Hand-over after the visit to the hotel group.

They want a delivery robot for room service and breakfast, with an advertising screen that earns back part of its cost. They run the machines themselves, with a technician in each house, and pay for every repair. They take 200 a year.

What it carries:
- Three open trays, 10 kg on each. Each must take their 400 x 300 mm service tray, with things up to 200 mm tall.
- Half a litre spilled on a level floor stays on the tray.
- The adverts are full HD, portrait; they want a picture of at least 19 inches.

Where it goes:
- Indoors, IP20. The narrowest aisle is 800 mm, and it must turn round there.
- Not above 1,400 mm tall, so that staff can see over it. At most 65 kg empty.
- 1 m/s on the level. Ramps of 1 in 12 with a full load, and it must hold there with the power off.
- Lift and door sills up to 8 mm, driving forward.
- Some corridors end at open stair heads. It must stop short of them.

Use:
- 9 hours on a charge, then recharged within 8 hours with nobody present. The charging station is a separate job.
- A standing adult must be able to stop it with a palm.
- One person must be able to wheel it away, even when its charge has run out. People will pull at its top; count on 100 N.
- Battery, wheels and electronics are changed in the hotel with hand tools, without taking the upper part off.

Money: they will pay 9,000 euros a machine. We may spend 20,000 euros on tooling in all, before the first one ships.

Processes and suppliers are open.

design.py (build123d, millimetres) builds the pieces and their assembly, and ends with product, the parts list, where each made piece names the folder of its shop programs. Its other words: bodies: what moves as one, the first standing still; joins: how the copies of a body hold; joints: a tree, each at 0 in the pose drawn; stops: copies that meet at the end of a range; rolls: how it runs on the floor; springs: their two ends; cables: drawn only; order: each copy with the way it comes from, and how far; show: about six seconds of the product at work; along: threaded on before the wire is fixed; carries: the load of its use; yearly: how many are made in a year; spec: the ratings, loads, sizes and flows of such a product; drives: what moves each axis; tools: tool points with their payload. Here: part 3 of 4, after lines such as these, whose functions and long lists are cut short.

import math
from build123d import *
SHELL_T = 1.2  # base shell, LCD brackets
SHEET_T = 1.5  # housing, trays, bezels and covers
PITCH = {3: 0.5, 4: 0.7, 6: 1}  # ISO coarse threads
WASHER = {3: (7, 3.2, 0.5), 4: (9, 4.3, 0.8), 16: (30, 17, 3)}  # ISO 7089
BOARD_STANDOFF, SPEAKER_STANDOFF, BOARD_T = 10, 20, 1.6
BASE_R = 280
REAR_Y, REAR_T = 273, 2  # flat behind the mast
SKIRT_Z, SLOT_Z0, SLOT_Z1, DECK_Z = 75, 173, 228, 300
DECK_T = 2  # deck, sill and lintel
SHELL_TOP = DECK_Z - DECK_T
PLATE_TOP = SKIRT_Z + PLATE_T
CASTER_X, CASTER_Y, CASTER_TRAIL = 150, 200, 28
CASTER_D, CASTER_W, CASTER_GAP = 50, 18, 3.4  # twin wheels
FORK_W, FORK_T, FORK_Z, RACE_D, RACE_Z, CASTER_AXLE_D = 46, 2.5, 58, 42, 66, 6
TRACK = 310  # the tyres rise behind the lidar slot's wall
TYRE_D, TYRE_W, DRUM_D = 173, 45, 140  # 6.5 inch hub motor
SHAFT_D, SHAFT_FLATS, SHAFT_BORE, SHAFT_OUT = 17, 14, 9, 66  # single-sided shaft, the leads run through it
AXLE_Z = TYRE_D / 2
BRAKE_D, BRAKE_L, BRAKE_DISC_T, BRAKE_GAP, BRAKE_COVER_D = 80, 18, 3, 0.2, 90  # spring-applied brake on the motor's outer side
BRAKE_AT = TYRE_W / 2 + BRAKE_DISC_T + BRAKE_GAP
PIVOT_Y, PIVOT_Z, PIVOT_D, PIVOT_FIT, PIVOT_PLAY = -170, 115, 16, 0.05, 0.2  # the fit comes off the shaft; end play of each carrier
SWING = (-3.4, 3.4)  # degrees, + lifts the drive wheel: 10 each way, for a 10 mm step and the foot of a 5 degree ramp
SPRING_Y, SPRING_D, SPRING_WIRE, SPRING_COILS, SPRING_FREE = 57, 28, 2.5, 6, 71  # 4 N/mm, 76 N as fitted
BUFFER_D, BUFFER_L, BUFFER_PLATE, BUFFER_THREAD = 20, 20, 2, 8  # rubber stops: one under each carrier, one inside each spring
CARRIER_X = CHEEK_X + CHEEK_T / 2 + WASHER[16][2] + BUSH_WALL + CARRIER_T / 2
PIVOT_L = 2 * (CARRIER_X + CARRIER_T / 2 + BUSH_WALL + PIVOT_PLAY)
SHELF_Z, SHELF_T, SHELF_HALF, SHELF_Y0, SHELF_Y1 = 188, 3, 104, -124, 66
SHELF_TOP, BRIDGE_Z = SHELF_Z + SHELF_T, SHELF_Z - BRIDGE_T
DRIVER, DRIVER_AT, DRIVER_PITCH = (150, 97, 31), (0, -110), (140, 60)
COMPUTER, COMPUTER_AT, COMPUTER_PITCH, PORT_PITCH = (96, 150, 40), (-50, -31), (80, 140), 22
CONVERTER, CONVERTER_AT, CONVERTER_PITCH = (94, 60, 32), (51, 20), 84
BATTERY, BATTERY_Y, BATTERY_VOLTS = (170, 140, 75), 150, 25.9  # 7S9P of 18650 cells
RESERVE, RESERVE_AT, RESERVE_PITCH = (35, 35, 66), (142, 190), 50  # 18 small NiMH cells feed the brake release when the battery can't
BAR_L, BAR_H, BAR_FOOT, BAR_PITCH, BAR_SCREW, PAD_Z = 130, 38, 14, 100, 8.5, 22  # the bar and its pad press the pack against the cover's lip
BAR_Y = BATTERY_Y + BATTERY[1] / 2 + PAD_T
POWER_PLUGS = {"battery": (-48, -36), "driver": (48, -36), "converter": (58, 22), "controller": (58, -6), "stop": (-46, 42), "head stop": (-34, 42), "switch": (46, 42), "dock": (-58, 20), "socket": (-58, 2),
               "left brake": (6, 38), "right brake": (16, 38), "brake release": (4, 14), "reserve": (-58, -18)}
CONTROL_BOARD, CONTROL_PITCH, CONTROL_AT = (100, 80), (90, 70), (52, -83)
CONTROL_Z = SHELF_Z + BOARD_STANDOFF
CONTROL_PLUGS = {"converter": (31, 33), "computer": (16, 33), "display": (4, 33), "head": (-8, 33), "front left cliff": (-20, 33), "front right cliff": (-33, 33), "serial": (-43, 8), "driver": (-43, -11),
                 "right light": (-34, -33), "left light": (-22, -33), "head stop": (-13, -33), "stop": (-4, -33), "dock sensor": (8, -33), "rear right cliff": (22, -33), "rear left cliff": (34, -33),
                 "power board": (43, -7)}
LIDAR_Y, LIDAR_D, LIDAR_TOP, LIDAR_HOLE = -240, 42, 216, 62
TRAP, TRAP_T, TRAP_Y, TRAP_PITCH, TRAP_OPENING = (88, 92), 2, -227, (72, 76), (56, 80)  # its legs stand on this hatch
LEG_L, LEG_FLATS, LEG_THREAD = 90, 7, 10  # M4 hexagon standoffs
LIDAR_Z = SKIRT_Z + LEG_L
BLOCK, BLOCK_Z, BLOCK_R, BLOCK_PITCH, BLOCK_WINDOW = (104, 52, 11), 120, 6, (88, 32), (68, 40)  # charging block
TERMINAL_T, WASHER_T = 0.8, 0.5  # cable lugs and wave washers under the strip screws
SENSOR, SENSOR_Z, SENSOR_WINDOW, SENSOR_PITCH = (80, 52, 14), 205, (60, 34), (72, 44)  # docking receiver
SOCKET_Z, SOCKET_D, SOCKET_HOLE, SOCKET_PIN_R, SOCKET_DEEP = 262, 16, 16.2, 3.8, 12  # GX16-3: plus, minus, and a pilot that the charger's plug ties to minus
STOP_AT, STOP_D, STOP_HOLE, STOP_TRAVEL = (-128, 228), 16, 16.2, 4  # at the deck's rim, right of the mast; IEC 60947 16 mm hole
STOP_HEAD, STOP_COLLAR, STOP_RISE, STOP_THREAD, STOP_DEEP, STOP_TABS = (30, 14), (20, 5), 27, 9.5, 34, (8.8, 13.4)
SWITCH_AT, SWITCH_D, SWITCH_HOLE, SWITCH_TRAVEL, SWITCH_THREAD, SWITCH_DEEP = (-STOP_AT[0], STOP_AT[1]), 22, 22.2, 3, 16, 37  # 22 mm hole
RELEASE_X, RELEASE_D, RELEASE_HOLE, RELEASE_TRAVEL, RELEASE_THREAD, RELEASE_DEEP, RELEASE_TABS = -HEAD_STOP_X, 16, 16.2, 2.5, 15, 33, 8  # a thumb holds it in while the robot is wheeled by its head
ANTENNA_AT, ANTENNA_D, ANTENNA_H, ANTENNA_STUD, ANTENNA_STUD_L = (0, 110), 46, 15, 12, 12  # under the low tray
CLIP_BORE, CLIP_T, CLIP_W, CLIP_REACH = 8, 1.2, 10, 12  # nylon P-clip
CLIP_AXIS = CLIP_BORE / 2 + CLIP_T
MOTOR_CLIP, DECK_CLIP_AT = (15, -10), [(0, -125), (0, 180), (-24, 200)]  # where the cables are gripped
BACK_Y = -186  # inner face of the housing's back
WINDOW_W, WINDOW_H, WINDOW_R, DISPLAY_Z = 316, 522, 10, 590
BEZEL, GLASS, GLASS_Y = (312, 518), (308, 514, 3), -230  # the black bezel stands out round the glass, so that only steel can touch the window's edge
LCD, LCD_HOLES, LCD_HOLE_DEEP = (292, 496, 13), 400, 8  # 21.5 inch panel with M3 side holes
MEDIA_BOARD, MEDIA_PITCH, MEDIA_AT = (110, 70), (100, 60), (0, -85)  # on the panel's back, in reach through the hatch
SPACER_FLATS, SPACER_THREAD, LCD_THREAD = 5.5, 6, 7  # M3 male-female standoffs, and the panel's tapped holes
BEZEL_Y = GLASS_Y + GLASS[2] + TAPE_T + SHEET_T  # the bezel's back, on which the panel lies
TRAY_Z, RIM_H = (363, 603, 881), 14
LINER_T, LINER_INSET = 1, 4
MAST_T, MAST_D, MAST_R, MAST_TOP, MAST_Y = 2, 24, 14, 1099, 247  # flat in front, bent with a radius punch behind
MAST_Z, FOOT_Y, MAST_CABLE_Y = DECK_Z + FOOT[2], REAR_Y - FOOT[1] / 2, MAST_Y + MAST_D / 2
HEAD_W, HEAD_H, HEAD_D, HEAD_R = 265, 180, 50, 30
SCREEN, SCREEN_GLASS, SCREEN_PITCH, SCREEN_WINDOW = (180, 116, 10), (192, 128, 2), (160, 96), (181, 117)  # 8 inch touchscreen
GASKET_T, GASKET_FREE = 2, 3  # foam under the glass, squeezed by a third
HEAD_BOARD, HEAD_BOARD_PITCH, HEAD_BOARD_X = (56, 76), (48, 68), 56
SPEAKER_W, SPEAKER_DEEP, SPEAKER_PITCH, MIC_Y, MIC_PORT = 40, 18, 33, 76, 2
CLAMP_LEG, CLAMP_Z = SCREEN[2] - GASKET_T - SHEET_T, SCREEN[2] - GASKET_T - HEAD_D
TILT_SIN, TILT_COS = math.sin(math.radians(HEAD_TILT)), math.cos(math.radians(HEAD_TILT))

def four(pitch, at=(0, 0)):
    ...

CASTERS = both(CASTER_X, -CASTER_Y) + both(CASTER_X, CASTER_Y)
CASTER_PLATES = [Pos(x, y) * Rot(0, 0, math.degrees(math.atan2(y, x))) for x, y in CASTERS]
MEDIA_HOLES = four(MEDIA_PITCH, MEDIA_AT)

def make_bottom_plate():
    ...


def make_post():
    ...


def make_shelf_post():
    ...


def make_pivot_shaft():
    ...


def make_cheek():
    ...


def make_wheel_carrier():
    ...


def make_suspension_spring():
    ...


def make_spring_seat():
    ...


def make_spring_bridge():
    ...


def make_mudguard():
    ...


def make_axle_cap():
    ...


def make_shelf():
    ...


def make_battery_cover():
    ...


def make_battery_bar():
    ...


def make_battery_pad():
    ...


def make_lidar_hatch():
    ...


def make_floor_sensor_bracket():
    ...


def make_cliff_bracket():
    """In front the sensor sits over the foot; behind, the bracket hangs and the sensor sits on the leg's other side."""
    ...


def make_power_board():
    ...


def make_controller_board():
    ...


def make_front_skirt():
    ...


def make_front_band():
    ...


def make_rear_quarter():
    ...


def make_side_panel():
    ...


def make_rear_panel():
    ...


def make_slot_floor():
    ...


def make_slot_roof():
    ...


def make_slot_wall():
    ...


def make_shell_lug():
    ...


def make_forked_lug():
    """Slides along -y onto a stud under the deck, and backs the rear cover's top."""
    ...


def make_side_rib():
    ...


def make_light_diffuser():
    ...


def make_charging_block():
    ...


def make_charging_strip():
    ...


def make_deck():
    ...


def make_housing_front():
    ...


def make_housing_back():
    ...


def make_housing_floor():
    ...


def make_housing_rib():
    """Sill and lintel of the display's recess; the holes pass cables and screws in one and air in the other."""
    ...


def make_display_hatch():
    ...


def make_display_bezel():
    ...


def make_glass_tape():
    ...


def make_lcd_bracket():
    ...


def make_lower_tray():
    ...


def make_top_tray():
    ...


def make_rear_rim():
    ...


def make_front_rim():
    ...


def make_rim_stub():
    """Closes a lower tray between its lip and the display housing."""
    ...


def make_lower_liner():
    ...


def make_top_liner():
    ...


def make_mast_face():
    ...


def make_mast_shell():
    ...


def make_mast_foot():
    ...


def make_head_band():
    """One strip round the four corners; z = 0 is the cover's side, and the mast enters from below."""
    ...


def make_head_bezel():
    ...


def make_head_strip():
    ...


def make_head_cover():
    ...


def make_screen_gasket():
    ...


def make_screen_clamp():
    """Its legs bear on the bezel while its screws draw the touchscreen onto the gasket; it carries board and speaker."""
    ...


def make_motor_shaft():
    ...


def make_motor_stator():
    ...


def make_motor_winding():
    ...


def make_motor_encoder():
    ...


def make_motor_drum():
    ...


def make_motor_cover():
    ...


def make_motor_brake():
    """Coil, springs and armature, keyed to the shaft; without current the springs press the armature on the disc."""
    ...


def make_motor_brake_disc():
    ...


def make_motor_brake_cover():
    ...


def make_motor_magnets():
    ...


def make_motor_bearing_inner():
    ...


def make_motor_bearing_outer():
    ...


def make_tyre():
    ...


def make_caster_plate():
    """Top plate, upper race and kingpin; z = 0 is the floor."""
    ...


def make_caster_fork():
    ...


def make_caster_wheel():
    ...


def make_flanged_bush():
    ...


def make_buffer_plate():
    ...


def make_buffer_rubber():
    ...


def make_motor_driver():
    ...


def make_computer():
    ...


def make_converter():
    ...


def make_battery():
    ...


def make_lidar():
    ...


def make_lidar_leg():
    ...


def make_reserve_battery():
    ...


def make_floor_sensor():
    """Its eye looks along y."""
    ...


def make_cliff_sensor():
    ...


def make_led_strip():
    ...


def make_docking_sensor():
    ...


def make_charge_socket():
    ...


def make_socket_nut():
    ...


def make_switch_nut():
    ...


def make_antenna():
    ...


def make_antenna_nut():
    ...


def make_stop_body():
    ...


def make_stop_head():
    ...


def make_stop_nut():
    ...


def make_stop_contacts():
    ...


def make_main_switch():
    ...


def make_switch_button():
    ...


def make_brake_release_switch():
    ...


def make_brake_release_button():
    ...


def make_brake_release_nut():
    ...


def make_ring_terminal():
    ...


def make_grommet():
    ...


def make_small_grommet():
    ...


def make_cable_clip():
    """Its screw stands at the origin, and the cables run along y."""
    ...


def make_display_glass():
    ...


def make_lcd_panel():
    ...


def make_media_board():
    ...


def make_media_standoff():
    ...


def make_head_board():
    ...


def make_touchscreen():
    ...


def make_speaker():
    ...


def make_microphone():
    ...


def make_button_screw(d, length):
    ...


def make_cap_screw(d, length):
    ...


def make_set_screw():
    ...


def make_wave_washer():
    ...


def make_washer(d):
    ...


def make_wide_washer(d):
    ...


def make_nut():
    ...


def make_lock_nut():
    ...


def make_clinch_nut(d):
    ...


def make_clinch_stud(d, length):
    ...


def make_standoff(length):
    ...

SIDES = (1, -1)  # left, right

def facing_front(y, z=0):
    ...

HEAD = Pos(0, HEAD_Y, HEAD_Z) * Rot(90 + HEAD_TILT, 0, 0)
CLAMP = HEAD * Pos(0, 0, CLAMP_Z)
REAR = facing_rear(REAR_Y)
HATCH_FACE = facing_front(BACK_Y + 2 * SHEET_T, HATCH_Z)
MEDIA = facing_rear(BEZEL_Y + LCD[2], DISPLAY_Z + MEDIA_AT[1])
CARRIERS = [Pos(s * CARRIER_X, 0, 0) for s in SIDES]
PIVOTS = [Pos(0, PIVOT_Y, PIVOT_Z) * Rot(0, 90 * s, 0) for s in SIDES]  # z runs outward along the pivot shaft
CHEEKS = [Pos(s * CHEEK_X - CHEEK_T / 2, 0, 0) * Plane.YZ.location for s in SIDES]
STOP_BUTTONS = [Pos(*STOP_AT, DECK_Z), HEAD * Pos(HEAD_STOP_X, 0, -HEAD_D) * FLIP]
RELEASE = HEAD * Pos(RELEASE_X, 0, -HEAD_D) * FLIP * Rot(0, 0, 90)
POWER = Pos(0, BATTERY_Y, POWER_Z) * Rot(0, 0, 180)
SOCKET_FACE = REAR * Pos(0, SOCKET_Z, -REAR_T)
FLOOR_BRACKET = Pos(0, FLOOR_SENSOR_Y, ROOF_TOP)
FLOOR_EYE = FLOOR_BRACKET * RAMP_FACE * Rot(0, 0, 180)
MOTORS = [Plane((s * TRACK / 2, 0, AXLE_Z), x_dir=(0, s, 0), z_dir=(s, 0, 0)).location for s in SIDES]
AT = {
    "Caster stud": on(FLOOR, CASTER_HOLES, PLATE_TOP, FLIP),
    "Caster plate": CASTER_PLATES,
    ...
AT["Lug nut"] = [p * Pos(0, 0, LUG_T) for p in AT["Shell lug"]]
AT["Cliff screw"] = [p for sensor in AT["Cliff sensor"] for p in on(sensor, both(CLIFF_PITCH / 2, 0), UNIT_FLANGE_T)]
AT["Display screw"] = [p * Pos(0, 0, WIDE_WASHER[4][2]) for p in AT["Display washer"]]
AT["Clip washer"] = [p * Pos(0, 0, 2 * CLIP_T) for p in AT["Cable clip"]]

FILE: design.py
AT["Clip screw"], AT["Clip nut"] = ([p * Pos(0, 0, WASHER[4][2]) for p in washers] for washers in (AT["Clip washer"][:2], AT["Clip washer"][2:]))
AT["Strip screw"] = [p * Pos(0, 0, WASHER_T) for p in AT["Strip washer"]]
AT["Board screw"] = [p * Pos(0, 0, BOARD_STANDOFF + BOARD_T) for p in AT["Board standoff"] + AT["Media standoff"]]


def each(part, places):
    return [place * part for place in places]


if __name__ == "__main__":
    m3x6, m4x6, m4x8, m4x12, m6x8, m6x10, m6x12, m6x16 = (make_button_screw(*size) for size in ((3, 6), (4, 6), (4, 8), (4, 12), (6, 8), (6, 10), (6, 12), (6, 16)))
    clinch_m4, clinch_m6, stud_m4, stud_m5, lock_nut = make_clinch_nut(4), make_clinch_nut(6), make_clinch_stud(4, 12), make_clinch_stud(5, 12), make_lock_nut()
    assembly = Compound(children=[
        Pos(0, 0, SKIRT_Z) * make_bottom_plate(),  # Bottom plate-1
        *each(stud_m5, AT["Caster stud"]),  # Caster stud
        *each(make_clinch_stud(4, 16), AT["Lidar stud"]),  # Lidar stud
        *each(make_caster_plate(), AT["Caster plate"]),  # Caster plate
        *each(make_caster_fork(), AT["Caster fork"]),  # Caster fork
        *each(make_caster_wheel(), AT["Caster wheel"]),  # Caster wheel
        *each(make_nut(), AT["Caster nut"]),  # Caster nut
        *each(make_post(), AT["Post"]),  # Post
        *each(make_shelf_post(), AT["Shelf post"]),  # Shelf post
        *each(make_cheek(), CHEEKS),  # Cheek
        *each(m6x16, AT["Pillar screw"]),  # Pillar screw
        PIVOTS[0] * Pos(0, 0, -PIVOT_L / 2) * make_pivot_shaft(),  # Pivot shaft-1
        *each(make_set_screw(), AT["Pivot set screw"]),  # Pivot set screw
        *each(make_washer(16), AT["Thrust washer"]),  # Thrust washer
        *each(make_wheel_carrier(), CARRIERS),  # Wheel carrier
        *each(make_flanged_bush(), AT["Flanged bush"]),  # Flanged bush
        *each(make_wide_washer(6), AT["Pivot washer"]),  # Pivot washer
        *each(m6x12, AT["Pivot screw"]),  # Pivot screw
        *each(make_suspension_spring(), AT["Suspension spring"]),  # Suspension spring
        *each(make_spring_seat(), AT["Spring seat"]),  # Spring seat
        *each(m6x16, AT["Lower seat screw"]),  # Lower seat screw
        *each(make_button_screw(6, 25), AT["Upper seat screw"]),  # Upper seat screw
        Pos(0, SPRING_Y, BRIDGE_Z) * make_spring_bridge(),  # Spring bridge-1
        *each(make_button_screw(6, 20), AT["Bridge screw"]),  # Bridge screw
        *each(make_axle_cap(), AT["Axle cap"]),  # Axle cap
        *each(make_cap_screw(6, 25), AT["Axle cap screw"]),  # Axle cap screw
        *each(make_motor_shaft(), MOTORS),  # Motor shaft
        *each(make_motor_stator(), MOTORS),  # Motor stator
        *each(make_motor_winding(), AT["Motor winding"]),  # Motor winding
        *each(make_motor_encoder(), [m * Pos(0, 0, -7) for m in MOTORS]),  # Motor encoder
        *each(make_motor_bearing_inner(), AT["Motor bearing"]),  # Motor bearing inner
        *each(make_motor_bearing_outer(), AT["Motor bearing"]),  # Motor bearing outer
        *each(make_motor_drum(), MOTORS),  # Motor drum
        *each(make_motor_magnets(), MOTORS),  # Motor magnets
        *each(make_motor_cover(), MOTORS),  # Motor cover
        *each(make_tyre(), MOTORS),  # Tyre

        *each(make_motor_brake(), [m * Pos(0, 0, BRAKE_AT) for m in MOTORS]),  # Motor brake
        *each(make_motor_brake_disc(), [m * Pos(0, 0, TYRE_W / 2) for m in MOTORS]),  # Motor brake disc
        *each(make_motor_brake_cover(), MOTORS),  # Motor brake cover
        *each(make_mudguard(), AT["Mudguard"]),  # Mudguard
        *each(m4x6, AT["Mudguard screw"]),  # Mudguard screw
        *each(make_buffer_rubber(), AT["Buffer rubber"]),  # Buffer rubber
        *each(make_buffer_plate(), AT["Buffer rubber"]),  # Buffer plate
        *each(m6x10, AT["Buffer screw"]),  # Buffer screw
        Pos(0, 0, SHELF_Z) * make_shelf(),  # Shelf-1
        *each(m6x16, AT["Shelf screw"]),  # Shelf screw
        *each(m4x12, AT["Rear shelf screw"]),  # Rear shelf screw
        *each(clinch_m4, AT["Shelf nut"]),  # Shelf nut
        Pos(*DRIVER_AT, PLATE_TOP) * make_motor_driver(),  # Motor driver-1
        Pos(*COMPUTER_AT, SHELF_TOP) * make_computer(),  # Computer-1
        Pos(*CONVERTER_AT, SHELF_TOP) * make_converter(),  # Converter-1
        *each(m4x8, AT["Unit screw"]),  # Unit screw
        Pos(0, BATTERY_Y, PLATE_TOP) * make_battery(),  # Battery-1
        Pos(0, BAR_Y, PLATE_TOP) * make_battery_bar(),  # Battery bar-1
        facing_front(BAR_Y, PLATE_TOP + PAD_Z) * make_battery_pad(),  # Battery pad-1
        Pos(0, BATTERY_Y, PLATE_TOP) * make_battery_cover(),  # Battery cover-1
        *each(m4x6, AT["Battery cover screw"]),  # Battery cover screw
        Pos(*RESERVE_AT, PLATE_TOP) * make_reserve_battery(),  # Reserve battery-1
        *each(m4x6, AT["Reserve battery screw"]),  # Reserve battery screw
        *each(make_standoff(BOARD_STANDOFF), AT["Board standoff"]),  # Board standoff
        POWER * make_power_board(),  # Power board-1
        Pos(*CONTROL_AT, CONTROL_Z) * make_controller_board(),  # Controller board-1
        *each(m3x6, AT["Board screw"]),  # Board screw
        *each(make_cable_clip(), AT["Cable clip"]),  # Cable clip
        *each(make_washer(4), AT["Clip washer"]),  # Clip washer
        *each(m4x8, AT["Clip screw"]),  # Clip screw
        *each(stud_m4, AT["Clip stud"]),  # Clip stud
        *each(lock_nut, AT["Clip nut"]),  # Clip nut
        Pos(0, TRAP_Y, SKIRT_Z - TRAP_T) * make_lidar_hatch(),  # Lidar hatch-1
        *each(make_lidar_leg(), AT["Lidar leg"]),  # Lidar leg
        Pos(0, LIDAR_Y, LIDAR_Z) * make_lidar(),  # Lidar-1
        *each(m4x8, AT["Leg screw"]),  # Leg screw
        *each(m4x12, AT["Lidar screw"]),  # Lidar screw
        *each(lock_nut, AT["Lidar nut"]),  # Lidar nut
        *each(make_cliff_bracket(), AT["Cliff bracket"]),  # Cliff bracket
        *each(m4x6, AT["Cliff bracket screw"]),  # Cliff bracket screw
        *each(make_small_grommet(), AT["Small grommet"]),  # Small grommet
        *each(stud_m4, AT["Roof stud"]),  # Roof stud
        *each(lock_nut, AT["Roof nut"]),  # Roof nut
        *each(make_cliff_sensor(), AT["Cliff sensor"]),  # Cliff sensor
        *each(m3x6, AT["Cliff screw"]),  # Cliff screw
        FLOOR_BRACKET * make_floor_sensor_bracket(),  # Floor sensor bracket-1
        FLOOR_EYE * make_floor_sensor(),  # Floor sensor-1
        *each(stud_m4, AT["Eye stud"]),  # Eye stud
        *each(lock_nut, AT["Eye nut"]),  # Eye nut
        Pos(0, 0, SKIRT_Z) * make_front_skirt(),  # Front skirt-1
        Pos(0, 0, SLOT_Z1) * make_front_band(),  # Front band-1
        *each(make_side_panel(), AT["Side panel"]),  # Side panel
        *each(make_rear_quarter(), AT["Rear quarter"]),  # Rear quarter
        facing_front(REAR_Y, SKIRT_Z) * make_rear_panel(),  # Rear panel-1
        Pos(0, 0, SLOT_Z0 - SHELL_T) * make_slot_floor(),  # Slot floor-1
        Pos(0, 0, SLOT_Z0) * make_slot_wall(),  # Slot wall-1
        Pos(0, 0, SLOT_Z1) * make_slot_roof(),  # Slot roof-1
        *each(make_shell_lug(), AT["Shell lug"]),  # Shell lug
        *each(make_forked_lug(), AT["Forked lug"]),  # Forked lug
        *each(make_side_rib(), AT["Side rib"]),  # Side rib
        *each(clinch_m6, AT["Lug nut"]),  # Lug nut
        *each(m6x12, AT["Shell screw"]),  # Shell screw
        *each(make_light_diffuser(), AT["Light diffuser"]),  # Light diffuser
        *each(make_led_strip(), AT["LED strip"]),  # LED strip
        REAR * Pos(0, BLOCK_Z) * make_charging_block(),  # Charging block-1
        *each(make_charging_strip(), AT["Charging strip"]),  # Charging strip
        *each(make_ring_terminal(), AT["Ring terminal"]),  # Ring terminal
        *each(make_wave_washer(), AT["Strip washer"]),  # Strip washer
        *each(m4x12, AT["Strip screw"]),  # Strip screw
        *each(m4x12, AT["Block screw"]),  # Block screw
        REAR * Pos(0, SENSOR_Z, -REAR_T) * make_docking_sensor(),  # Docking sensor-1
        *each(m3x6, AT["Sensor screw"]),  # Sensor screw
        SOCKET_FACE * make_charge_socket(),  # Charge socket-1
        SOCKET_FACE * make_socket_nut(),  # Socket nut-1
        Pos(0, 0, SHELL_TOP) * make_deck(),  # Deck-1
        *each(stud_m5, AT["Fork stud"]),  # Fork stud
        *each(make_grommet(), AT["Grommet"]),  # Grommet
        *each(make_stop_body(), STOP_BUTTONS),  # Emergency stop body
        *each(make_stop_head(), STOP_BUTTONS),  # Emergency stop button
        *each(make_stop_nut(), [p * Pos(0, 0, DECK_T - t) for p, t in zip(STOP_BUTTONS, (DECK_T, SHEET_T))]),  # Emergency stop nut
        *each(make_stop_contacts(), STOP_BUTTONS),  # Emergency stop contacts
        Pos(*SWITCH_AT, DECK_Z) * make_main_switch(),  # Main switch-1
        Pos(*SWITCH_AT, DECK_Z) * make_switch_button(),  # Main switch button-1
        Pos(*SWITCH_AT, DECK_Z) * make_switch_nut(),  # Main switch nut-1
        RELEASE * make_brake_release_switch(),  # Brake release switch-1
        RELEASE * make_brake_release_button(),  # Brake release button-1
        RELEASE * Pos(0, 0, DECK_T - SHEET_T) * make_brake_release_nut(),  # Brake release nut-1
        Pos(*ANTENNA_AT, DECK_Z) * make_antenna(),  # Antenna-1
        Pos(*ANTENNA_AT, DECK_Z) * make_antenna_nut(),  # Antenna nut-1
        *each(m6x8, AT["Frame screw"]),  # Frame screw
        *each(m6x10, AT["Deck screw"]),  # Deck screw
        Pos(0, 0, DECK_Z) * make_housing_front(),  # Housing front-1
        Pos(0, 0, DECK_Z) * make_housing_floor(),  # Housing floor-1
        *each(m6x16, AT["Housing screw"]),  # Housing screw
        *each(make_housing_rib(), AT["Housing rib"]),  # Housing rib
        facing_front(BACK_Y + SHEET_T, DECK_Z) * make_housing_back(),  # Housing back-1
        *each(clinch_m4, AT["Hatch nut"]),  # Hatch nut
        HATCH_FACE * make_display_hatch(),  # Display hatch-1
        *each(m4x6, AT["Hatch screw"]),  # Hatch screw
        facing_front(BEZEL_Y, DISPLAY_Z) * make_display_bezel(),  # Display bezel-1
        *each(make_lcd_bracket(), AT["LCD bracket"]),  # LCD bracket
        *each(clinch_m4, AT["Bracket nut"]),  # Bracket nut
        facing_front(BEZEL_Y, DISPLAY_Z) * make_lcd_panel(),  # LCD panel-1
        *each(make_media_standoff(), AT["Media standoff"]),  # Media standoff
        MEDIA * Pos(0, 0, BOARD_STANDOFF) * make_media_board(),  # Media board-1
        *each(make_washer(3), AT["LCD shim"]),  # LCD shim
        *each(m3x6, AT["LCD screw"]),  # LCD screw
        facing_front(BEZEL_Y - SHEET_T, DISPLAY_Z) * make_glass_tape(),  # Glass tape-1
        facing_front(GLASS_Y + GLASS[2], DISPLAY_Z) * make_display_glass(),  # Display glass-1
        *each(make_wide_washer(4), AT["Display washer"]),  # Display washer
        *each(m4x8, AT["Display screw"]),  # Display screw
        *each(make_lower_tray(), AT["Lower tray"]),  # Lower tray
        Pos(0, 0, TRAY_Z[2]) * make_top_tray(),  # Top tray-1
        *each(make_rear_rim(), AT["Rear rim"]),  # Rear rim
        Pos(0, 0, TRAY_Z[2]) * make_front_rim(),  # Front rim-1
        *each(make_rim_stub(), AT["Rim stub"]),  # Rim stub
        *each(make_lower_liner(), AT["Lower liner"]),  # Lower liner
        Pos(0, 0, TRAY_Z[2] + SHEET_T) * make_top_liner(),  # Top liner-1
        Pos(0, FOOT_Y, DECK_Z) * make_mast_foot(),  # Mast foot-1
        facing_front(MAST_Y + MAST_T, MAST_Z) * make_mast_face(),  # Mast face-1
        Pos(0, MAST_Y, MAST_Z) * make_mast_shell(),  # Mast shell-1
        HEAD * Pos(0, 0, -SHEET_T) * make_head_band(),  # Head band-1
        HEAD * Pos(0, 0, -HEAD_D) * make_head_bezel(),  # Head bezel-1
        *each(make_head_strip(), AT["Head strip"]),  # Head strip
        HEAD * Pos(0, 0, -HEAD_D - GASKET_FREE) * make_screen_gasket(),  # Screen gasket-1
        HEAD * Pos(0, 0, -HEAD_D - GASKET_T) * make_touchscreen(),  # Touchscreen-1
        CLAMP * make_screen_clamp(),  # Screen clamp-1
        *each(m3x6, AT["Screen screw"]),  # Screen screw
        CLAMP * Pos(HEAD_BOARD_X, 0, BOARD_STANDOFF) * make_head_board(),  # Head board-1
        *each(make_standoff(SPEAKER_STANDOFF), AT["Speaker standoff"]),  # Speaker standoff
        CLAMP * Pos(0, 0, SPEAKER_STANDOFF) * make_speaker(),  # Speaker-1
        *each(m3x6, AT["Speaker screw"]),  # Speaker screw
        HEAD * Pos(0, MIC_Y, SHEET_T - HEAD_D) * make_microphone(),  # Microphone-1
        HEAD * Pos(0, 0, -SHEET_T) * make_head_cover(),  # Head cover-1
        *each(make_cap_screw(4, 6), AT["Head screw"]),  # Head screw
    ])


# ---------------------------------------------------------------- parts list
def named(name, *numbers):
    return [f"{name}-{k}" for k in numbers or range(1, len(AT[name]) + 1)]


def tapped(d, points, z0, z1):
    return [{"male": False, "d": d, "pitch": PITCH[d], "from": [x, y, z0], "to": [x, y, z1]} for x, y in points]


def barrel(d, z0, z1, male=True):
    return [{"male": male, "d": d, "pitch": 1, "from": [0, 0, z0], "to": [0, 0, z1]}]


def made(material, finish, *names):
    return {name: {"folder": name.lower().replace(" ", "_"), "material": material, "finish": finish} for name in names}


def unit(bought, material, finish, grams, **more):
    return {"bought": bought, "material": material, "finish": finish, "grams": grams, **more}


def standard(bought, *names, **more):
    return {name: {"bought": bought, **more} for name in names}


WHITE, BLACK = "#f1efe9 paint", "#101113 paint"
HUB_MOTOR = "brushless servo hub motor 6.5 inch, 24 V, 6 A, 6 N m rated, 18 N m peak, 205 rpm, with 4096 count encoder, Hall sensors, spring-applied brake 5 N m 24 V 8 W that opens from 18 V, and tyre, IP65"
CASTER = "twin-wheel swivel castor 50, steel fork, ball race, plate 64 x 38, 60 kg"
BUFFER = "rubber buffer mount 20 x 20 M6, one tapped hole and a rubber face"
STOP = "emergency stop button 16 mm, 30 mm head, twist release, 2 NC"
SWITCH = "panel push button 22 mm, latching, flush, 5 A"
PUSH_BUTTON = "panel push button 16 mm, momentary, flush, 3 A"
SOCKET = "GX aviation connector, 16 mm panel socket, 3 pins, 125 V, 7 A"
ANTENNA = "Wi-Fi puck antenna 2.4 and 5 GHz, M12 stud, with coaxial lead"
PIECES = {
    **made("steel DC01", WHITE, "Front skirt", "Front band", "Side rib", "Rear panel", "Slot floor", "Slot wall", "Slot roof",
           "Housing front", "Housing back", "Housing rib", "Display hatch", "Front rim", "Rim stub", "Mast face", "Mast shell", "Head bezel", "Head cover"),
    **made("mild steel S235", WHITE, "Shell lug", "Forked lug", "Mast foot", "Head strip"),
    **made("structural steel S355", WHITE, "Side panel", "Rear quarter", "Deck", "Housing floor", "Lower tray", "Top tray", "Rear rim", "Head band"),
    **made("structural steel S355", "dark grey paint", "Bottom plate"),
    **made("steel DC01", "dark grey paint", "Lidar hatch"),
    **made("steel DC01", BLACK, "Display bezel", "LCD bracket"),
    **made("steel DC01", "zinc steel", "Battery bar", "Screen clamp", "Cliff bracket", "Floor sensor bracket"),
    **made("spring steel", "blackened steel", "Suspension spring"),
    **made("structural steel S355", "zinc steel", "Axle cap"),
    **made("stainless steel 303", "stainless steel", "Pivot shaft"),
    **made("aluminium 6061-T6", "aluminium", "Wheel carrier", "Spring seat", "Spring bridge", "Cheek", "Post", "Shelf post"),
    **made("aluminium 5052-H32", "aluminium", "Shelf", "Mudguard", "Battery cover"),
    **made("foam", "black foam", "Battery pad", "Glass tape", "Screen gasket"),
    **made("silicone", "#a9c9a6 plastic", "Lower liner", "Top liner"),
    **made("acrylic", "#c9c9c6 plastic", "Light diffuser"),
    **made("acetal (POM)", "black plastic", "Charging block"),
    **made("brass C260", "nickel", "Charging strip"),
    **made("FR4", "green plastic", "Power board", "Controller board"),
    "Motor shaft": unit(HUB_MOTOR, "steel", "steel", 135),
    "Motor stator": unit(HUB_MOTOR, "electrical steel", "blackened steel", 1290),
    "Motor winding": unit(HUB_MOTOR, "copper", "copper", 150),
    "Motor encoder": unit(HUB_MOTOR, "FR4", "green plastic", 20),
    "Motor bearing inner": unit(HUB_MOTOR, "bearing steel", "steel", 14),
    "Motor bearing outer": unit(HUB_MOTOR, "bearing steel", "steel", 26),
    "Motor drum": unit(HUB_MOTOR, "aluminium", "black paint", 760),
    "Motor magnets": unit(HUB_MOTOR, "neodymium", "nickel", 240),
    "Motor cover": unit(HUB_MOTOR, "aluminium", "black paint", 150),
    "Motor brake": unit(HUB_MOTOR, "steel", "zinc steel", 430),
    "Motor brake disc": unit(HUB_MOTOR, "steel with friction lining", "blackened steel", 60),
    "Motor brake cover": unit(HUB_MOTOR, "aluminium", "black paint", 50),
    "Tyre": unit(HUB_MOTOR, "polyurethane", "black rubber", 420),
    "Caster plate": unit(CASTER, "steel", "zinc steel", 90),
    "Caster fork": unit(CASTER, "steel", "zinc steel", 130),
    "Caster wheel": unit(CASTER, "polyurethane", "#a69c90 plastic", 32),
    "Flanged bush": unit("flanged composite bush 16 x 18 x 12, flange 24", "mild steel strip with sintered bronze and PTFE lining", "tin-plated steel", 6.29),
    "Pivot washer": unit("large or penny washer M6, 25 x 1.5, zinc steel", "mild steel", "zinc steel", 5.4),
    "Display washer": unit("large or penny washer ISO7093 M4, 12 x 1, zinc steel", "mild steel", "zinc steel", 0.77),
    "Buffer rubber": unit(BUFFER, "rubber, 55 shore a", "black rubber", 6),
    "Buffer plate": unit(BUFFER, "zinc steel", "zinc steel", 5.8, threads=tapped(6, [(0, 0)], 0, BUFFER_THREAD)),
    "Motor driver": unit("two-channel servo driver 24 V, 15 A rated and 30 A peak a channel, RS-485", "aluminium", "black paint", 430),
    "Computer": unit("fanless navigation computer 12 V 10 W with inertial sensor, Ethernet and USB ports and Wi-Fi on an antenna connector", "aluminium", "dark grey paint", 620),
    "Converter": unit("DC-DC converter 24 V to 12 V, 10 A, with undervoltage cut-off", "aluminium", "aluminium", 260),
    "Battery": unit("lithium-ion battery pack 25.9 V 26.1 Ah, 40 A, with protection board, thermistor and pull strap", "PVC", "#1f66c9 plastic", 3300),
    "Reserve battery": unit("NiMH battery pack 21.6 V 0.4 Ah, 18 low self-discharge cells 2/3 AAA, with 1.1 A fuse, in a nylon case with two ears", "pa6", "#1f66c9 plastic", 170),
    "Lidar": unit("2D time-of-flight lidar scanner, 25 m, USB, 5 V 2 W", "PC", "#131416 plastic", 115),
    "Lidar leg": unit("hexagon standoff M4 x 90, female-female, 7 across flats, aluminium", "aluminium", "aluminium", 10,
                      threads=tapped(4, [(0, 0)], 0, LEG_THREAD) + tapped(4, [(0, 0)], LEG_L, LEG_L - LEG_THREAD)),
    "Floor sensor": unit("multi-zone time-of-flight sensor for steps and low obstacles, field 60 x 45 degrees, 2 m, USB, 5 V 1 W", "ABS", "#131416 plastic", 25),
    "Cliff sensor": unit("infrared time-of-flight cliff sensor, narrow beam, 50 to 2000 mm, 100 Hz, switch output, 5 V 0.2 W", "ABS", "#131416 plastic", 4),
    "Media standoff": unit("male-female hexagon standoff M3 x 10 + 6, 5.5 across flats, brass", "brass", "brass", 2.2,
                           threads=[{**tapped(3, [(0, 0)], -1.5 * PITCH[3], -SPACER_THREAD)[0], "male": True}, *tapped(3, [(0, 0)], BOARD_STANDOFF, BOARD_STANDOFF - SPACER_THREAD)]),
    "LED strip": unit("LED strip in a PVC sleeve, 12 V 1 W, 190 long", "PVC", "white plastic", 7),
    "Docking sensor": unit("infrared docking receiver 5 V 0.1 W", "ABS", "#131416 plastic", 35, threads=tapped(3, four(SENSOR_PITCH), 0, -7)),
    "Charge socket": unit(SOCKET, "zinc alloy, nickel plated", "nickel", 12, threads=barrel(SOCKET_D, 0, 11.5)),
    "Socket nut": unit(SOCKET, "brass, nickel plated", "nickel", 1.4, threads=barrel(SOCKET_D, REAR_T, REAR_T + 2, male=False)),
    "Ring terminal": unit("uninsulated cable lug M4 for 1.5 mm2", "copper", "tin", 1),
    "Grommet": unit("nylon snap bushing for a 19.1 mm hole, bore 15.9, panels to 3.2", "pa6", "black plastic", 1.2, flexible=True),
    "Small grommet": unit("nylon snap bushing for a 12.7 mm hole, bore 9.5, panels to 6.4", "pa6", "black plastic", 0.7, flexible=True),
    "Cable clip": unit("nylon P-clip 8 mm, 10 wide, M4, black", "pa6", "black plastic", 0.75, flexible=True),
    "Emergency stop body": unit(STOP, "pa6", "black plastic", 5, threads=barrel(STOP_D, 0, -STOP_THREAD)),
    "Emergency stop button": unit(STOP, "pa6", "red plastic", 6),
    "Emergency stop nut": unit(STOP, "pa6", "grey plastic", 1.5, threads=barrel(STOP_D, -DECK_T, -DECK_T - 4, male=False)),
    "Emergency stop contacts": unit(STOP, "pa6", "grey plastic", 5),
    "Main switch": unit(SWITCH, "stainless steel 304", "stainless steel", 29, threads=barrel(SWITCH_D, 0, -SWITCH_THREAD)),
    "Main switch button": unit(SWITCH, "stainless steel 304", "stainless steel", 5),
    "Main switch nut": unit(SWITCH, "nickel brass", "nickel", 5, threads=barrel(SWITCH_D, -DECK_T, -DECK_T - 3, male=False)),
    "Brake release switch": unit(PUSH_BUTTON, "stainless steel 304", "stainless steel", 13.7, threads=barrel(RELEASE_D, 0, -RELEASE_THREAD)),
    "Brake release button": unit(PUSH_BUTTON, "stainless steel 304", "stainless steel", 2.3),
    "Brake release nut": unit(PUSH_BUTTON, "nickel brass", "nickel", 2.4, threads=barrel(RELEASE_D, -DECK_T, -DECK_T - 3, male=False)),
    "Antenna": unit(ANTENNA, "ABS", "white plastic", 35, threads=barrel(ANTENNA_STUD, 0, -ANTENNA_STUD_L)),
    "Antenna nut": unit(ANTENNA, "nickel brass", "nickel", 2, threads=barrel(ANTENNA_STUD, -DECK_T, -DECK_T - 3, male=False)),
    "Display glass": unit("toughened grey cover glass 308 x 514 x 3, edges ground", "glass", "#1a1b1f plastic", 1185),
    "LCD panel": unit("21.5 inch LCD panel 1920 x 1080 with LED backlight and four M3 bosses in its back, 12 V 16 W", "steel and glass", "#26272b plastic", 1700,
                      threads=[{"male": False, "d": 3, "pitch": PITCH[3], "from": [x, y, -LCD_HOLE_DEEP], "to": [x - math.copysign(LCD_THREAD, x), y, -LCD_HOLE_DEEP]} for x, y in four((LCD[0], LCD_HOLES))]
                      + tapped(3, MEDIA_HOLES, -LCD[2], LCD_THREAD - LCD[2])),
    "Media board": unit("media player board with LVDS output and backlight driver, 12 V 4 W", "FR4", "green plastic", 80),
    "Touchscreen": unit("8 inch touchscreen 1280 x 800, 2 W", "glass", "#17181b plastic", 240, threads=tapped(3, four(SCREEN_PITCH), SCREEN[2], SCREEN[2] - 6)),
    "Head board": unit("Android board with Ethernet and audio amplifier, 12 V 3 W", "FR4", "green plastic", 50),
    "Speaker": unit("square voice speaker 40 mm, 4 ohm 3 W", "zinc steel", "dark grey paint", 44),
    "Microphone": unit("electret microphone 6 mm with lead", "aluminium", "aluminium", 0.2),
    **standard("ISO7380 M6x25 with thread lock", "Upper seat screw", finish="zinc steel"),
    **standard("ISO7380 M6x20 with thread lock", "Bridge screw", finish="zinc steel"),
    **standard("ISO7380 M6x16 with thread lock", "Pillar screw", "Shelf screw", "Lower seat screw", "Housing screw", finish="zinc steel"),
    **standard("ISO7380 M6x12 with thread lock", "Pivot screw", "Shell screw", finish="zinc steel"),
    **standard("ISO7380 M6x10 with thread lock", "Deck screw", "Buffer screw", finish="zinc steel"),
    **standard("ISO7380 M6x8 with thread lock", "Frame screw", finish="zinc steel"),
    **standard("ISO7380 M4x12", "Strip screw", "Block screw", finish="zinc steel"),
    **standard("ISO7380 M4x12 with thread lock", "Rear shelf screw", finish="zinc steel"),
    **standard("ISO7380 M4x12 with nylon patch", "Lidar screw", finish="blackened steel"),  # liquid thread lock would crack a sensor's case
    **standard("ISO7380 M4x8 with thread lock", "Unit screw", "Clip screw", "Leg screw", "Display screw", finish="zinc steel"),
    **standard("ISO7380 M4x6 with thread lock", "Battery cover screw", "Reserve battery screw", "Mudguard screw", "Cliff bracket screw", "Hatch screw", finish="zinc steel"),
    **standard("ISO7380 M3x6 with nylon patch", "Board screw", "Cliff screw", "Sensor screw", "LCD screw", "Screen screw", "Speaker screw", finish="zinc steel"),
    **standard("ISO4026 M6x10 with thread lock", "Pivot set screw"),
    **standard("ISO4762 M6x25 with thread lock", "Axle cap screw"),
    **standard("ISO4762 M4x6 with thread lock", "Head screw", finish="blackened steel"),
    **standard("ISO4032 M5 with thread lock", "Caster nut", finish="zinc steel"),
    **standard("ISO10511 M4", "Lidar nut", "Clip nut", "Eye nut", "Roof nut", finish="zinc steel"),
    **standard("ISO7089 M16", "Thrust washer"),
    **standard("ISO7089 M4", "Clip washer"),
    **standard("ISO7089 M3", "LCD shim"),
    **standard("DIN137 M4", "Strip washer"),
    **standard("CLINCH M6", "Lug nut"),
    **standard("CLINCH M4", "Shelf nut", "Hatch nut", "Bracket nut"),
    **standard("STUD M5x12", "Caster stud", "Fork stud"),
    **standard("STUD M4x16", "Lidar stud"),
    **standard("STUD M4x12", "Clip stud", "Eye stud", "Roof stud"),
    **standard(f"STANDOFF M3x{BOARD_STANDOFF}", "Board standoff"),
    **standard(f"STANDOFF M3x{SPEAKER_STANDOFF}", "Speaker standoff"),
}


# ---------------------------------------------------------------- bodies and joints
HANDS = ("left", "right")
CORNERS = ("front left", "front right", "rear left", "rear right")


def stator_parts(k):
    return [f"Motor {n}-{k + 1}" for n in ("shaft", "stator", "encoder", "brake")] + [f"Motor {n}-{2 * k + j}" for n in ("winding", "bearing inner") for j in (1, 2)]


def rotor_parts(k):
    return [f"{n}-{k + 1}" for n in ("Motor drum", "Motor magnets", "Motor cover", "Motor brake disc", "Motor brake cover", "Tyre")] + set_of_two("Motor bearing outer", k)


def set_of_two(name, k):
    return named(name, 2 * k + 1, 2 * k + 2)


def set_of_four(name, k):
    return named(name, *range(4 * k + 1, 4 * k + 5))


BODIES, JOINTS, STOPS = {"frame": ["Bottom plate-1"]}, [], []
for k, (hand, side) in enumerate(zip(HANDS, SIDES)):
    BODIES[f"{hand} carrier"] = [f"Wheel carrier-{k + 1}", f"Axle cap-{k + 1}", *set_of_two("Flanged bush", k), *set_of_four("Axle cap screw", k), *stator_parts(k),
                                 f"Spring seat-{k + 1}", f"Lower seat screw-{k + 1}"]
    BODIES[f"{hand} wheel"] = rotor_parts(k)
    JOINTS += [
        {"name": f"{hand} suspension", "type": "hinge", "on": "frame", "moves": f"{hand} carrier", "at": [side * CARRIER_X, PIVOT_Y, PIVOT_Z], "axis": [1, 0, 0], "range": list(SWING)},
        {"name": f"{hand} drive", "type": "hinge", "on": f"{hand} carrier", "moves": f"{hand} wheel", "at": [side * TRACK / 2, 0, AXLE_Z], "axis": [1, 0, 0]},
    ]
    STOPS += [{"joint": f"{hand} suspension", "at": SWING[0], "between": [f"Wheel carrier-{k + 1}", f"Buffer rubber-{k + 1}"]},
              {"joint": f"{hand} suspension", "at": SWING[1], "between": [f"Spring seat-{k + 1}", f"Buffer rubber-{k + 3}"]}]
for k, (corner, (x, y)) in enumerate(zip(CORNERS, CASTERS)):
    BODIES[f"{corner} fork"] = [f"Caster fork-{k + 1}"]
    BODIES[f"{corner} caster wheels"] = set_of_two("Caster wheel", k)
    JOINTS += [
        {"name": f"{corner} swivel", "type": "hinge", "on": "frame", "moves": f"{corner} fork", "at": [x, y, RACE_Z], "axis": [0, 0, 1]},
        {"name": f"{corner} caster", "type": "hinge", "on": f"{corner} fork", "moves": f"{corner} caster wheels", "at": [x, y - CASTER_TRAIL, CASTER_D / 2], "axis": [1, 0, 0]},
    ]
# The buttons latch or spring back inside their units; the twist that frees a stop button has no joint
for name, body, pair_of, place, travel in (("emergency stop", "stop button", ["Emergency stop button-1", "Emergency stop body-1"], STOP_BUTTONS[0], STOP_TRAVEL),
                                           ("head emergency stop", "head stop button", ["Emergency stop button-2", "Emergency stop body-2"], STOP_BUTTONS[1], STOP_TRAVEL),
                                           ("brake release", "release button", ["Brake release button-1", "Brake release switch-1"], RELEASE, RELEASE_TRAVEL),
                                           ("main switch", "switch button", ["Main switch button-1", "Main switch-1"], Pos(*SWITCH_AT, DECK_Z), SWITCH_TRAVEL)):
    BODIES[body] = pair_of[:1]
    JOINTS.append({"name": name, "type": "slide", "on": "frame", "moves": body, "at": list(place.position), "axis": list(-Plane(place).z_dir), "range": [0, travel], "holds_by": pair_of})
    STOPS.append({"joint": name, "at": travel, "between": pair_of})


def joined(how, copy, *others):
    return [[other, copy, how] for other in others]


JOINS = [
    # TIG, stitched, dressed flush where it shows; all edges are rounded off before coating.
    # The housing's floor is welded from below, unbroken along the back, and dressed flush to lie on the deck.
    # Each tray's seams, to its rims, the mast and the housing, are filled all round with a stoving seam sealer before coating, so that it holds a spill.
    *[j for k in (0, 1) for j in joined("weld", f"Side panel-{k + 1}", "Front skirt-1", "Front band-1", "Slot floor-1", "Slot roof-1", "Slot wall-1", *set_of_four("Shell lug", k))],
    *[j for k in (0, 1) for j in joined("weld", f"Side rib-{k + 1}", f"Side panel-{k + 1}", *set_of_four("Shell lug", k)[1::2])],
    *[j for k in (0, 1) for j in joined("weld", f"Rear quarter-{k + 1}", "Rear panel-1", f"Shell lug-{k + 9}", f"Forked lug-{k + 1}")],
    *joined("weld", "Rear panel-1", "Shell lug-11"),
    *joined("weld", "Slot floor-1", "Front skirt-1", "Slot wall-1"),
    *joined("weld", "Slot roof-1", "Front band-1", "Slot wall-1"),
    *joined("weld", "Housing front-1", "Housing floor-1", *named("Housing rib"), "Housing back-1", "Front rim-1"),
    *joined("weld", "Housing back-1", "Housing floor-1", *named("Lower tray"), "Top tray-1"),
    *[j for k in (0, 1) for j in joined("weld", f"Lower tray-{k + 1}", f"Rear rim-{k + 1}", *named("Rim stub", 2 * k + 1, 2 * k + 2))],
    *joined("weld", "Top tray-1", "Rear rim-3", "Front rim-1"),
    *joined("weld", "Mast face-1", "Mast foot-1", "Mast shell-1", *named("Lower tray"), "Top tray-1", "Head band-1"),
    *joined("weld", "Mast shell-1", "Mast foot-1", *named("Lower tray"), "Top tray-1", "Head band-1"),
    *joined("weld", "Head band-1", "Head bezel-1", *named("Head strip")),
    *joined("weld", "Display bezel-1", *named("LCD bracket")),
    *joined("press", "Bottom plate-1", *named("Caster stud"), *named("Lidar stud")),
    *joined("press", "Deck-1", *named("Clip stud"), *named("Fork stud")),
    *joined("press", "Slot roof-1", *named("Roof stud")),
    *joined("press", "Floor sensor bracket-1", *named("Eye stud")),
    *[[lug, nut, "press"] for lug, nut in zip(named("Shell lug"), named("Lug nut"))],
    *joined("press", "Battery cover-1", *set_of_four("Board standoff", 0)),
    *joined("press", "Shelf-1", *set_of_four("Board standoff", 1), *named("Shelf nut")),
    *joined("press", "Screen clamp-1", *set_of_four("Board standoff", 2), *named("Speaker standoff")),
    *joined("press", "Housing back-1", *named("Hatch nut")),
    *[j for k in (0, 1) for j in joined("press", f"LCD bracket-{k + 1}", *named("Bracket nut", 2 * k + 1, 2 * k + 2))],
    *[j for k in (0, 1) for j in joined("press", f"Wheel carrier-{k + 1}", *set_of_two("Flanged bush", k))],
    *joined("snap", "Deck-1", *named("Grommet", 1, 2)),
    *joined("snap", "Bottom plate-1", *named("Small grommet")),
    *joined("snap", "Housing rib-1", "Grommet-3"),
    # elastic adhesive and tape
    *joined("glue", "Front band-1", *named("Light diffuser")),
    *[[f"LED strip-{k}", f"Light diffuser-{k}", "glue"] for k in (1, 2)],
    *joined("glue", "Glass tape-1", "Display bezel-1", "Display glass-1"),
    *joined("glue", "Head bezel-1", "Microphone-1", "Screen gasket-1"),
    *joined("glue", "Battery bar-1", "Battery pad-1"),
    *[[f"Lower liner-{k}", f"Lower tray-{k}", "rests"] for k in (1, 2)],
    ["Top liner-1", "Top tray-1", "rests"],
]

# ---------------------------------------------------------------- order of assembly
ABOVE, BELOW, FRONT, BEHIND, LEFT, RIGHT = [0, 0, 1], [0, 0, -1], [0, -1, 0], [0, 1, 0], [1, 0, 0], [-1, 0, 0]
COVER_SIDE, SCREEN_SIDE = [0, -TILT_COS, -TILT_SIN], [0, TILT_COS, TILT_SIN]


def put(copies, way=None, travel=30):
    return {"put": [copies] if isinstance(copies, str) else copies, **({"from": way, "travel": travel} if way else {})}


def group(name, way, travel, *steps):
    return [{"group": name, "steps": list(steps)}, put("@" + name, way, travel)]


def drive_steps(k):
    outside, inside = (LEFT, RIGHT)[k], (RIGHT, LEFT)[k]
    return [put(f"Thrust washer-{k + 1}", outside, 50),
            *group(f"{HANDS[k]} carrier", outside, 50, put(f"Wheel carrier-{k + 1}"), put(f"Flanged bush-{2 * k + 1}", outside), put(f"Flanged bush-{2 * k + 2}", inside),
                   put(f"Spring seat-{k + 1}", ABOVE), put(f"Lower seat screw-{k + 1}", ABOVE)),
            put(f"Pivot washer-{k + 1}", outside), put(f"Pivot screw-{k + 1}", outside),
            put(stator_parts(k) + rotor_parts(k), BELOW, 110), put(f"Axle cap-{k + 1}", BELOW), put(set_of_four("Axle cap screw", k), BELOW)]


def cliff_steps(k, way):
    back = list(Plane(AT["Cliff sensor"][k]).z_dir)
    return group(f"{CORNERS[k]} cliff sensor", way, 80, put(f"Cliff bracket-{k + 1}"), put(f"Cliff sensor-{k + 1}", back, 10), put(set_of_two("Cliff screw", k), back, 10))


def floor_sensor_steps():
    top = Plane(FLOOR_EYE).z_dir
    return group("floor sensor", ABOVE, 80, put("Floor sensor bracket-1"), put(named("Eye stud"), list(-top), 15), put("Floor sensor-1", list(top)), put(named("Eye nut"), list(top)))


def lug_steps(numbers, way):
    """A lug gets its clinch nut before it is welded in."""
    return [step for n in numbers for step in group(f"lug {n}", way, 30, put(f"Shell lug-{n}"), put(f"Lug nut-{n}", list(Plane(AT["Shell lug"][n - 1]).z_dir)))]


def side_steps(k):
    return group(f"{HANDS[k]} side", (LEFT, RIGHT)[k], 60, put(f"Side panel-{k + 1}"), *lug_steps(range(4 * k + 1, 4 * k + 5), (RIGHT, LEFT)[k]), put(f"Side rib-{k + 1}", BEHIND))


def tray_steps(k):
    return group(("low tray", "middle tray")[k], ABOVE, MAST_TOP - TRAY_Z[k] + 10,
                 put(f"Lower tray-{k + 1}"), put(f"Rear rim-{k + 1}", BEHIND), put(named("Rim stub", 2 * k + 1, 2 * k + 2), FRONT))


def caster_steps(k):
    """The nuts come in over the fork from both ends of the plate."""
    along = (CASTER_PLATES[k] * Pos(0, 1)).position - CASTER_PLATES[k].position
    return [put([f"Caster plate-{k + 1}", f"Caster fork-{k + 1}", *named("Caster wheel", 2 * k + 1, 2 * k + 2)], BELOW),
            *[{"put": named("Caster nut", 4 * k + n, 4 * k + n + 1), "path": [[0, 0, -7], list(along * way), [0, 0, -70]]} for n, way in ((1, -40), (3, 40))]]

def liner_step(copy, z, front):
    """Tipped up about its front edge, a liner passes the mast."""
    return {"put": [copy], "turn": {"at": [0, front, z + SHEET_T + LINER_T], "axis": [1, 0, 0], "angle": 23}, "path": [[0, 0, 16], [2 * BASE_R, 0, 0]]}


# Clinch parts are pressed into the loose pieces before these are welded; each weldment is coated before anything is bonded or screwed to it.
# The harness is made and tested with its plugs on: they all pass the grommets and the mast.
ORDER = [
    # The chassis stands on a trestle.
    put("Bottom plate-1"), put(named("Caster stud") + named("Lidar stud"), ABOVE), *[step for k in range(4) for step in caster_steps(k)],
    *[put([f"Buffer rubber-{n}", f"Buffer plate-{n}"], ABOVE) for n in (1, 2)], put(named("Buffer screw") + named("Small grommet"), BELOW),
    *cliff_steps(2, BELOW), *cliff_steps(3, BELOW), put(named("Cliff bracket screw"), BELOW),
    put("Motor driver-1", ABOVE), put(named("Cable clip", 1, 2), ABOVE), put(named("Clip washer", 1, 2), ABOVE),
    put(set_of_four("Unit screw", 0) + named("Clip screw"), ABOVE),
    put(named("Cheek", 1, 2), ABOVE), put(set_of_four("Pillar screw", 0), BELOW), put("Pivot shaft-1", LEFT, PIVOT_L), *drive_steps(0), *drive_steps(1),
    put(named("Pivot set screw"), FRONT),  # cheeks and shaft are tightened last, with a feeler gauge at each carrier
    put(named("Mudguard"), ABOVE, 110), put(named("Mudguard screw"), ABOVE),
    *group("battery cover", ABOVE, 30, put("Battery cover-1"), put(set_of_four("Board standoff", 0), BELOW, 90)),
    put(set_of_four("Battery cover screw", 0), ABOVE), put("Power board-1", ABOVE), put(set_of_four("Board screw", 0), ABOVE),
    put("Reserve battery-1", ABOVE), put(named("Reserve battery screw"), ABOVE),
    put(named("Shelf post") + named("Post"), ABOVE), put(set_of_four("Pillar screw", 1), BELOW),
    # The carriers hang on their buffers, so the bridge's screws draw each spring down by 6, with 22 N.
    put(named("Suspension spring"), ABOVE),
    *group("bridge", ABOVE, 120, put("Spring bridge-1"), put(named("Spring seat", 3, 4), BELOW), *[put([f"Buffer rubber-{n}", f"Buffer plate-{n}"], BELOW) for n in (3, 4)], put(named("Upper seat screw"), ABOVE)),
    put(named("Bridge screw"), ABOVE),
    *group("shelf", ABOVE, 120, put("Shelf-1"), put(named("Shelf nut") + set_of_four("Board standoff", 1), BELOW)), put(named("Shelf screw") + named("Rear shelf screw"), ABOVE),
    put(["Computer-1", "Converter-1", "Controller board-1"], ABOVE), put(named("Unit screw", *range(5, 11)) + set_of_four("Board screw", 1), ABOVE, 50),
    *group("deck", ABOVE, 60, put("Deck-1"), put(named("Clip stud") + named("Fork stud"), ABOVE), put(named("Grommet", 1, 2), BELOW),
           put(["Emergency stop body-1", "Emergency stop button-1"], ABOVE), put(["Main switch-1", "Main switch button-1"], ABOVE, 50), put("Antenna-1", ABOVE),
           put(["Emergency stop nut-1", "Main switch nut-1", "Antenna nut-1"], BELOW, 50), put("Emergency stop contacts-1", BELOW),
           put(named("Cable clip", 3, 4, 5), BELOW), put(named("Clip washer", 3, 4, 5), BELOW), put(named("Clip nut"), BELOW)),
    put(set_of_four("Pillar screw", 2), ABOVE),
    # The shell slides on between plate and deck. For service it slides off again, without the lidar, and bares all the electrics while the upper body stays on.
    *group("base shell", FRONT, 420,
           put("Slot floor-1"), put("Slot wall-1", ABOVE), *group("slot roof", ABOVE, 30, put("Slot roof-1"), put(named("Roof stud"), BELOW)), put(["Front skirt-1", "Front band-1"], FRONT),
           *side_steps(0), *side_steps(1), put(named("Light diffuser"), ABOVE, 60), put(named("LED strip"), ABOVE, 60),
           *cliff_steps(0, ABOVE), *cliff_steps(1, ABOVE), *floor_sensor_steps(), put(named("Roof nut"), ABOVE)),
    put(set_of_four("Shell screw", 0), BELOW), put(named("Deck screw"), ABOVE),
    *group("lidar", BELOW, 150, put("Lidar hatch-1"), put(named("Lidar leg"), ABOVE), put(named("Leg screw"), BELOW), put("Lidar-1", ABOVE), put(named("Lidar screw"), ABOVE)),
    put(named("Lidar nut"), BELOW),
    # From here on the robot stands on its wheels.
    *group("upper body", ABOVE, 60,
           put("Mast foot-1"), put("Mast face-1", ABOVE), put("Mast shell-1", BEHIND), *tray_steps(0), *tray_steps(1),
           *group("top tray", ABOVE, 240, put("Top tray-1"), put("Rear rim-3", BEHIND), put("Front rim-1", FRONT)),
           *group("display housing", FRONT, 120, put("Housing front-1"), put(["Housing floor-1", *named("Housing rib")], BEHIND, 100),
                  *group("housing back", BEHIND, 30, put("Housing back-1"), put(named("Hatch nut"), FRONT))),
           *group("head shell", ABOVE, 40, put("Head band-1"), put(named("Head strip"), COVER_SIDE), put("Head bezel-1", SCREEN_SIDE))),
    put(named("Frame screw"), BELOW), put(named("Housing screw"), ABOVE, 50), put("Grommet-3", ABOVE),
    # What follows comes off again by itself, with the rest of the robot standing. The battery's lead trails it, and is plugged in once the bar is on.
    put("Battery-1", BEHIND, 200), *group("battery bar", BEHIND, 60, put("Battery bar-1"), put("Battery pad-1", FRONT)), put(named("Battery cover screw", 5, 6), ABOVE),
    *group("rear cover", BEHIND, 170,
           put("Rear panel-1"), put(named("Rear quarter"), FRONT), *lug_steps((9, 10, 11), FRONT), put(named("Forked lug"), FRONT),
           put("Charging block-1", BEHIND), put(named("Block screw"), FRONT), put(named("Charging strip"), BEHIND), put(named("Ring terminal"), FRONT),
           put(named("Strip washer"), FRONT), put(named("Strip screw"), FRONT),
           put(["Docking sensor-1", "Charge socket-1"], FRONT), put(named("Sensor screw") + ["Socket nut-1"], BEHIND)),
    put(named("Shell screw", 5, 6, 7), BELOW),
    *group("display", FRONT, 110, put("Display bezel-1"),
           *[s for k in (0, 1) for s in group(f"{HANDS[k]} LCD bracket", BEHIND, 30, put(f"LCD bracket-{k + 1}"), put(set_of_two("Bracket nut", k), FRONT, 10))],
           put("LCD panel-1", ABOVE, 520), put(named("LCD shim", 1, 3), ABOVE, 60), put(named("LCD shim", 2, 4), BELOW, 60),
           put(named("LCD screw", 1, 2), LEFT), put(named("LCD screw", 3, 4), RIGHT), put("Glass tape-1", FRONT), put("Display glass-1", FRONT),
           put(named("Media standoff"), BEHIND), put("Media board-1", BEHIND), put(set_of_four("Board screw", 3), BEHIND)),
    put(named("Display washer"), BEHIND), put(named("Display screw"), BEHIND), put("Display hatch-1", BEHIND), put(named("Hatch screw"), BEHIND),
    put(["Emergency stop body-2", "Emergency stop button-2"], SCREEN_SIDE),
    *[{"put": [copy], "path": [list(Vector(COVER_SIDE) * 9), [30, 0, 0], list(Vector(COVER_SIDE) * 50)]} for copy in ("Emergency stop nut-2", "Emergency stop contacts-2")],
    put(["Brake release switch-1", "Brake release button-1"], SCREEN_SIDE, 40), {"put": ["Brake release nut-1"], "path": [list(Vector(COVER_SIDE) * 34), [-30, 0, 0], list(Vector(COVER_SIDE) * 30)]},
    put("Microphone-1", COVER_SIDE, 60), put("Screen gasket-1", SCREEN_SIDE), put("Touchscreen-1", SCREEN_SIDE),
    *group("screen clamp", COVER_SIDE, 60, put("Screen clamp-1"), put(set_of_four("Board standoff", 2) + named("Speaker standoff"), SCREEN_SIDE),
           put(["Head board-1", "Speaker-1"], COVER_SIDE), put(set_of_four("Board screw", 2) + named("Speaker screw"), COVER_SIDE)),
    put(named("Screen screw"), COVER_SIDE, 50), put("Head cover-1", COVER_SIDE), put(named("Head screw"), COVER_SIDE),
    *[liner_step(f"Lower liner-{k + 1}", TRAY_Z[k], BACK_Y + LINER_INSET) for k in (0, 1)],
    {"put": ["Top liner-1"], "path": [[0, 0, 20], [0, -2 * BASE_R, 0]]},
]

# ---------------------------------------------------------------- harness
PLUG_H = {"XT60": 14, "VH": 9, "XH": 6, "PH": 5}
XT60_PINS, VH_PINS, XH_PINS = 3.6, 2, 1.25  # each pin from the plug's middle
LOOM_Z = 250  # the lane between the units and the deck
DRIVER_Y, DRIVER_Z = DRIVER_AT[1] + DRIVER[1] / 2, PLATE_TOP + 15  # mouths of its plugs
PORT_Z, PORT_X = SHELF_TOP + COMPUTER[2] / 2 - 2, [COMPUTER_AT[0] + PORT_PITCH * (n - 1.5) for n in range(4)]  # the computer's sockets
FRONT_PORT_Y, REAR_PORT_Y = (COMPUTER_AT[1] + s * (COMPUTER[1] / 2 - 9) for s in (-1, 1))
CONVERTER_Z = SHELF_TOP + 14
MEDIA_Y, MEDIA_Z = BEZEL_Y + LCD[2] + BOARD_STANDOFF + 6, DISPLAY_Z + MEDIA_AT[1] - MEDIA_BOARD[1] / 2  # its lower sockets
LCD_SOCKET_Y, LCD_SOCKET_Z = BEZEL_Y + LCD[2] + 2, DISPLAY_Z - LCD[1] / 2 + 66
HEAD_SOCKET_Y, HEAD_SOCKET_Z = HEAD_BOARD[1] / 2, CLAMP_Z + BOARD_STANDOFF + 6


def cable(d, colour, *stations):
    """Each station is a point and the cable's way there, and its body if that moves."""
    return {"d": d, "finish": f"{colour} plastic", "through": [[*(body or ["frame"]), list(point), list(Vector(*way).normalized())] for point, way, *body in stations]}


def pair(d, *stations):
    """A red and a black wire. Each station is the point between them, their way, and how far the red one lies aside."""
    return [cable(d, colour, *[(Vector(point) + Vector(*aside) * s, way) for point, way, aside in stations]) for colour, s in (("red", 1), ("black", -1))]


def power_plug(name, kind):
    return tuple((POWER * Pos(*POWER_PLUGS[name], BOARD_T + PLUG_H[kind])).position)


def control_plug(name, kind="XH"):
    return CONTROL_AT[0] + CONTROL_PLUGS[name][0], CONTROL_AT[1] + CONTROL_PLUGS[name][1], CONTROL_Z + BOARD_T + PLUG_H[kind]


def in_frame(frame, point, way):
    return (frame * Pos(*point)).position, tuple((frame * Pos(*way)).position - frame.position)


def in_head(point, way):
    return in_frame(HEAD, point, way)


def motor_leads(hand, side):
    """Phases, encoder and brake run side by side through the shaft, and bow freely between the carrier and a clip; the brake's lead turns back to the power board."""
    at = lambda x, y, z=0: (side * x, y, AXLE_Z + z)
    inward, body, middle, end = (-side, 0, 0), f"{hand} carrier", TRACK / 2, TRACK / 2 - SHAFT_OUT
    phases = [(at(middle - 16, -44), BEHIND, body), (at(middle - 16, -35), BEHIND, body), (at(middle - 11.5, -17), BEHIND, body), (at(middle - 26, -2), inward, body)]
    encoder = [(at(middle - 7, 26), (-side, -1, 0), body), (at(middle - 12, 15), FRONT, body), (at(middle - 24.5, 2.6), inward, body)]
    brake = [(at(middle + BRAKE_AT + BRAKE_L / 2 + 3, SHAFT_D / 2), (-side, -2, 0), body), (at(middle + BRAKE_AT, 0.9, 2), inward, body), (at(middle, 0.9, 3), inward, body)]
    out = lambda y, z, aside: [(at(end, y, z), inward, body), (at(end - 26, y + 3, z + 14), (-side, 0.5, 0.7)), (at(end - 56, y + 22, z + 16), (-side, 0, -0.4)),
                               *[((side * (MOTOR_CLIP[0] + aside), MOTOR_CLIP[1] + s * CLIP_W / 2, PLATE_TOP + CLIP_AXIS + 0.9 * z), FRONT) for s in (1, -1)]]
    plug = power_plug(f"{hand} brake", "XH")
    return [cable(4.2, "black", *phases, *out(-2, 0, 1.9), ((side * 20, DRIVER_Y, DRIVER_Z), FRONT)),
            cable(3.5, "grey", *encoder, *out(2.6, 0, -2.2), ((side * 10, DRIVER_Y, DRIVER_Z), FRONT)),
            cable(2.4, "white", *brake, *out(0.9, 3, -0.4), ((side * 14, -34, 110), ABOVE), ((plug[0], 70, 162), (0, 1, 1.5)), ((plug[0], 99, 194), BEHIND), (plug, BELOW))]


def deck_clip(k, dx, way, dz=0):
    x, y = DECK_CLIP_AT[k]
    return [((x + dx, y + s * way[1] * CLIP_W / 2, SHELL_TOP - CLIP_AXIS + dz), way) for s in (-1, 1)]
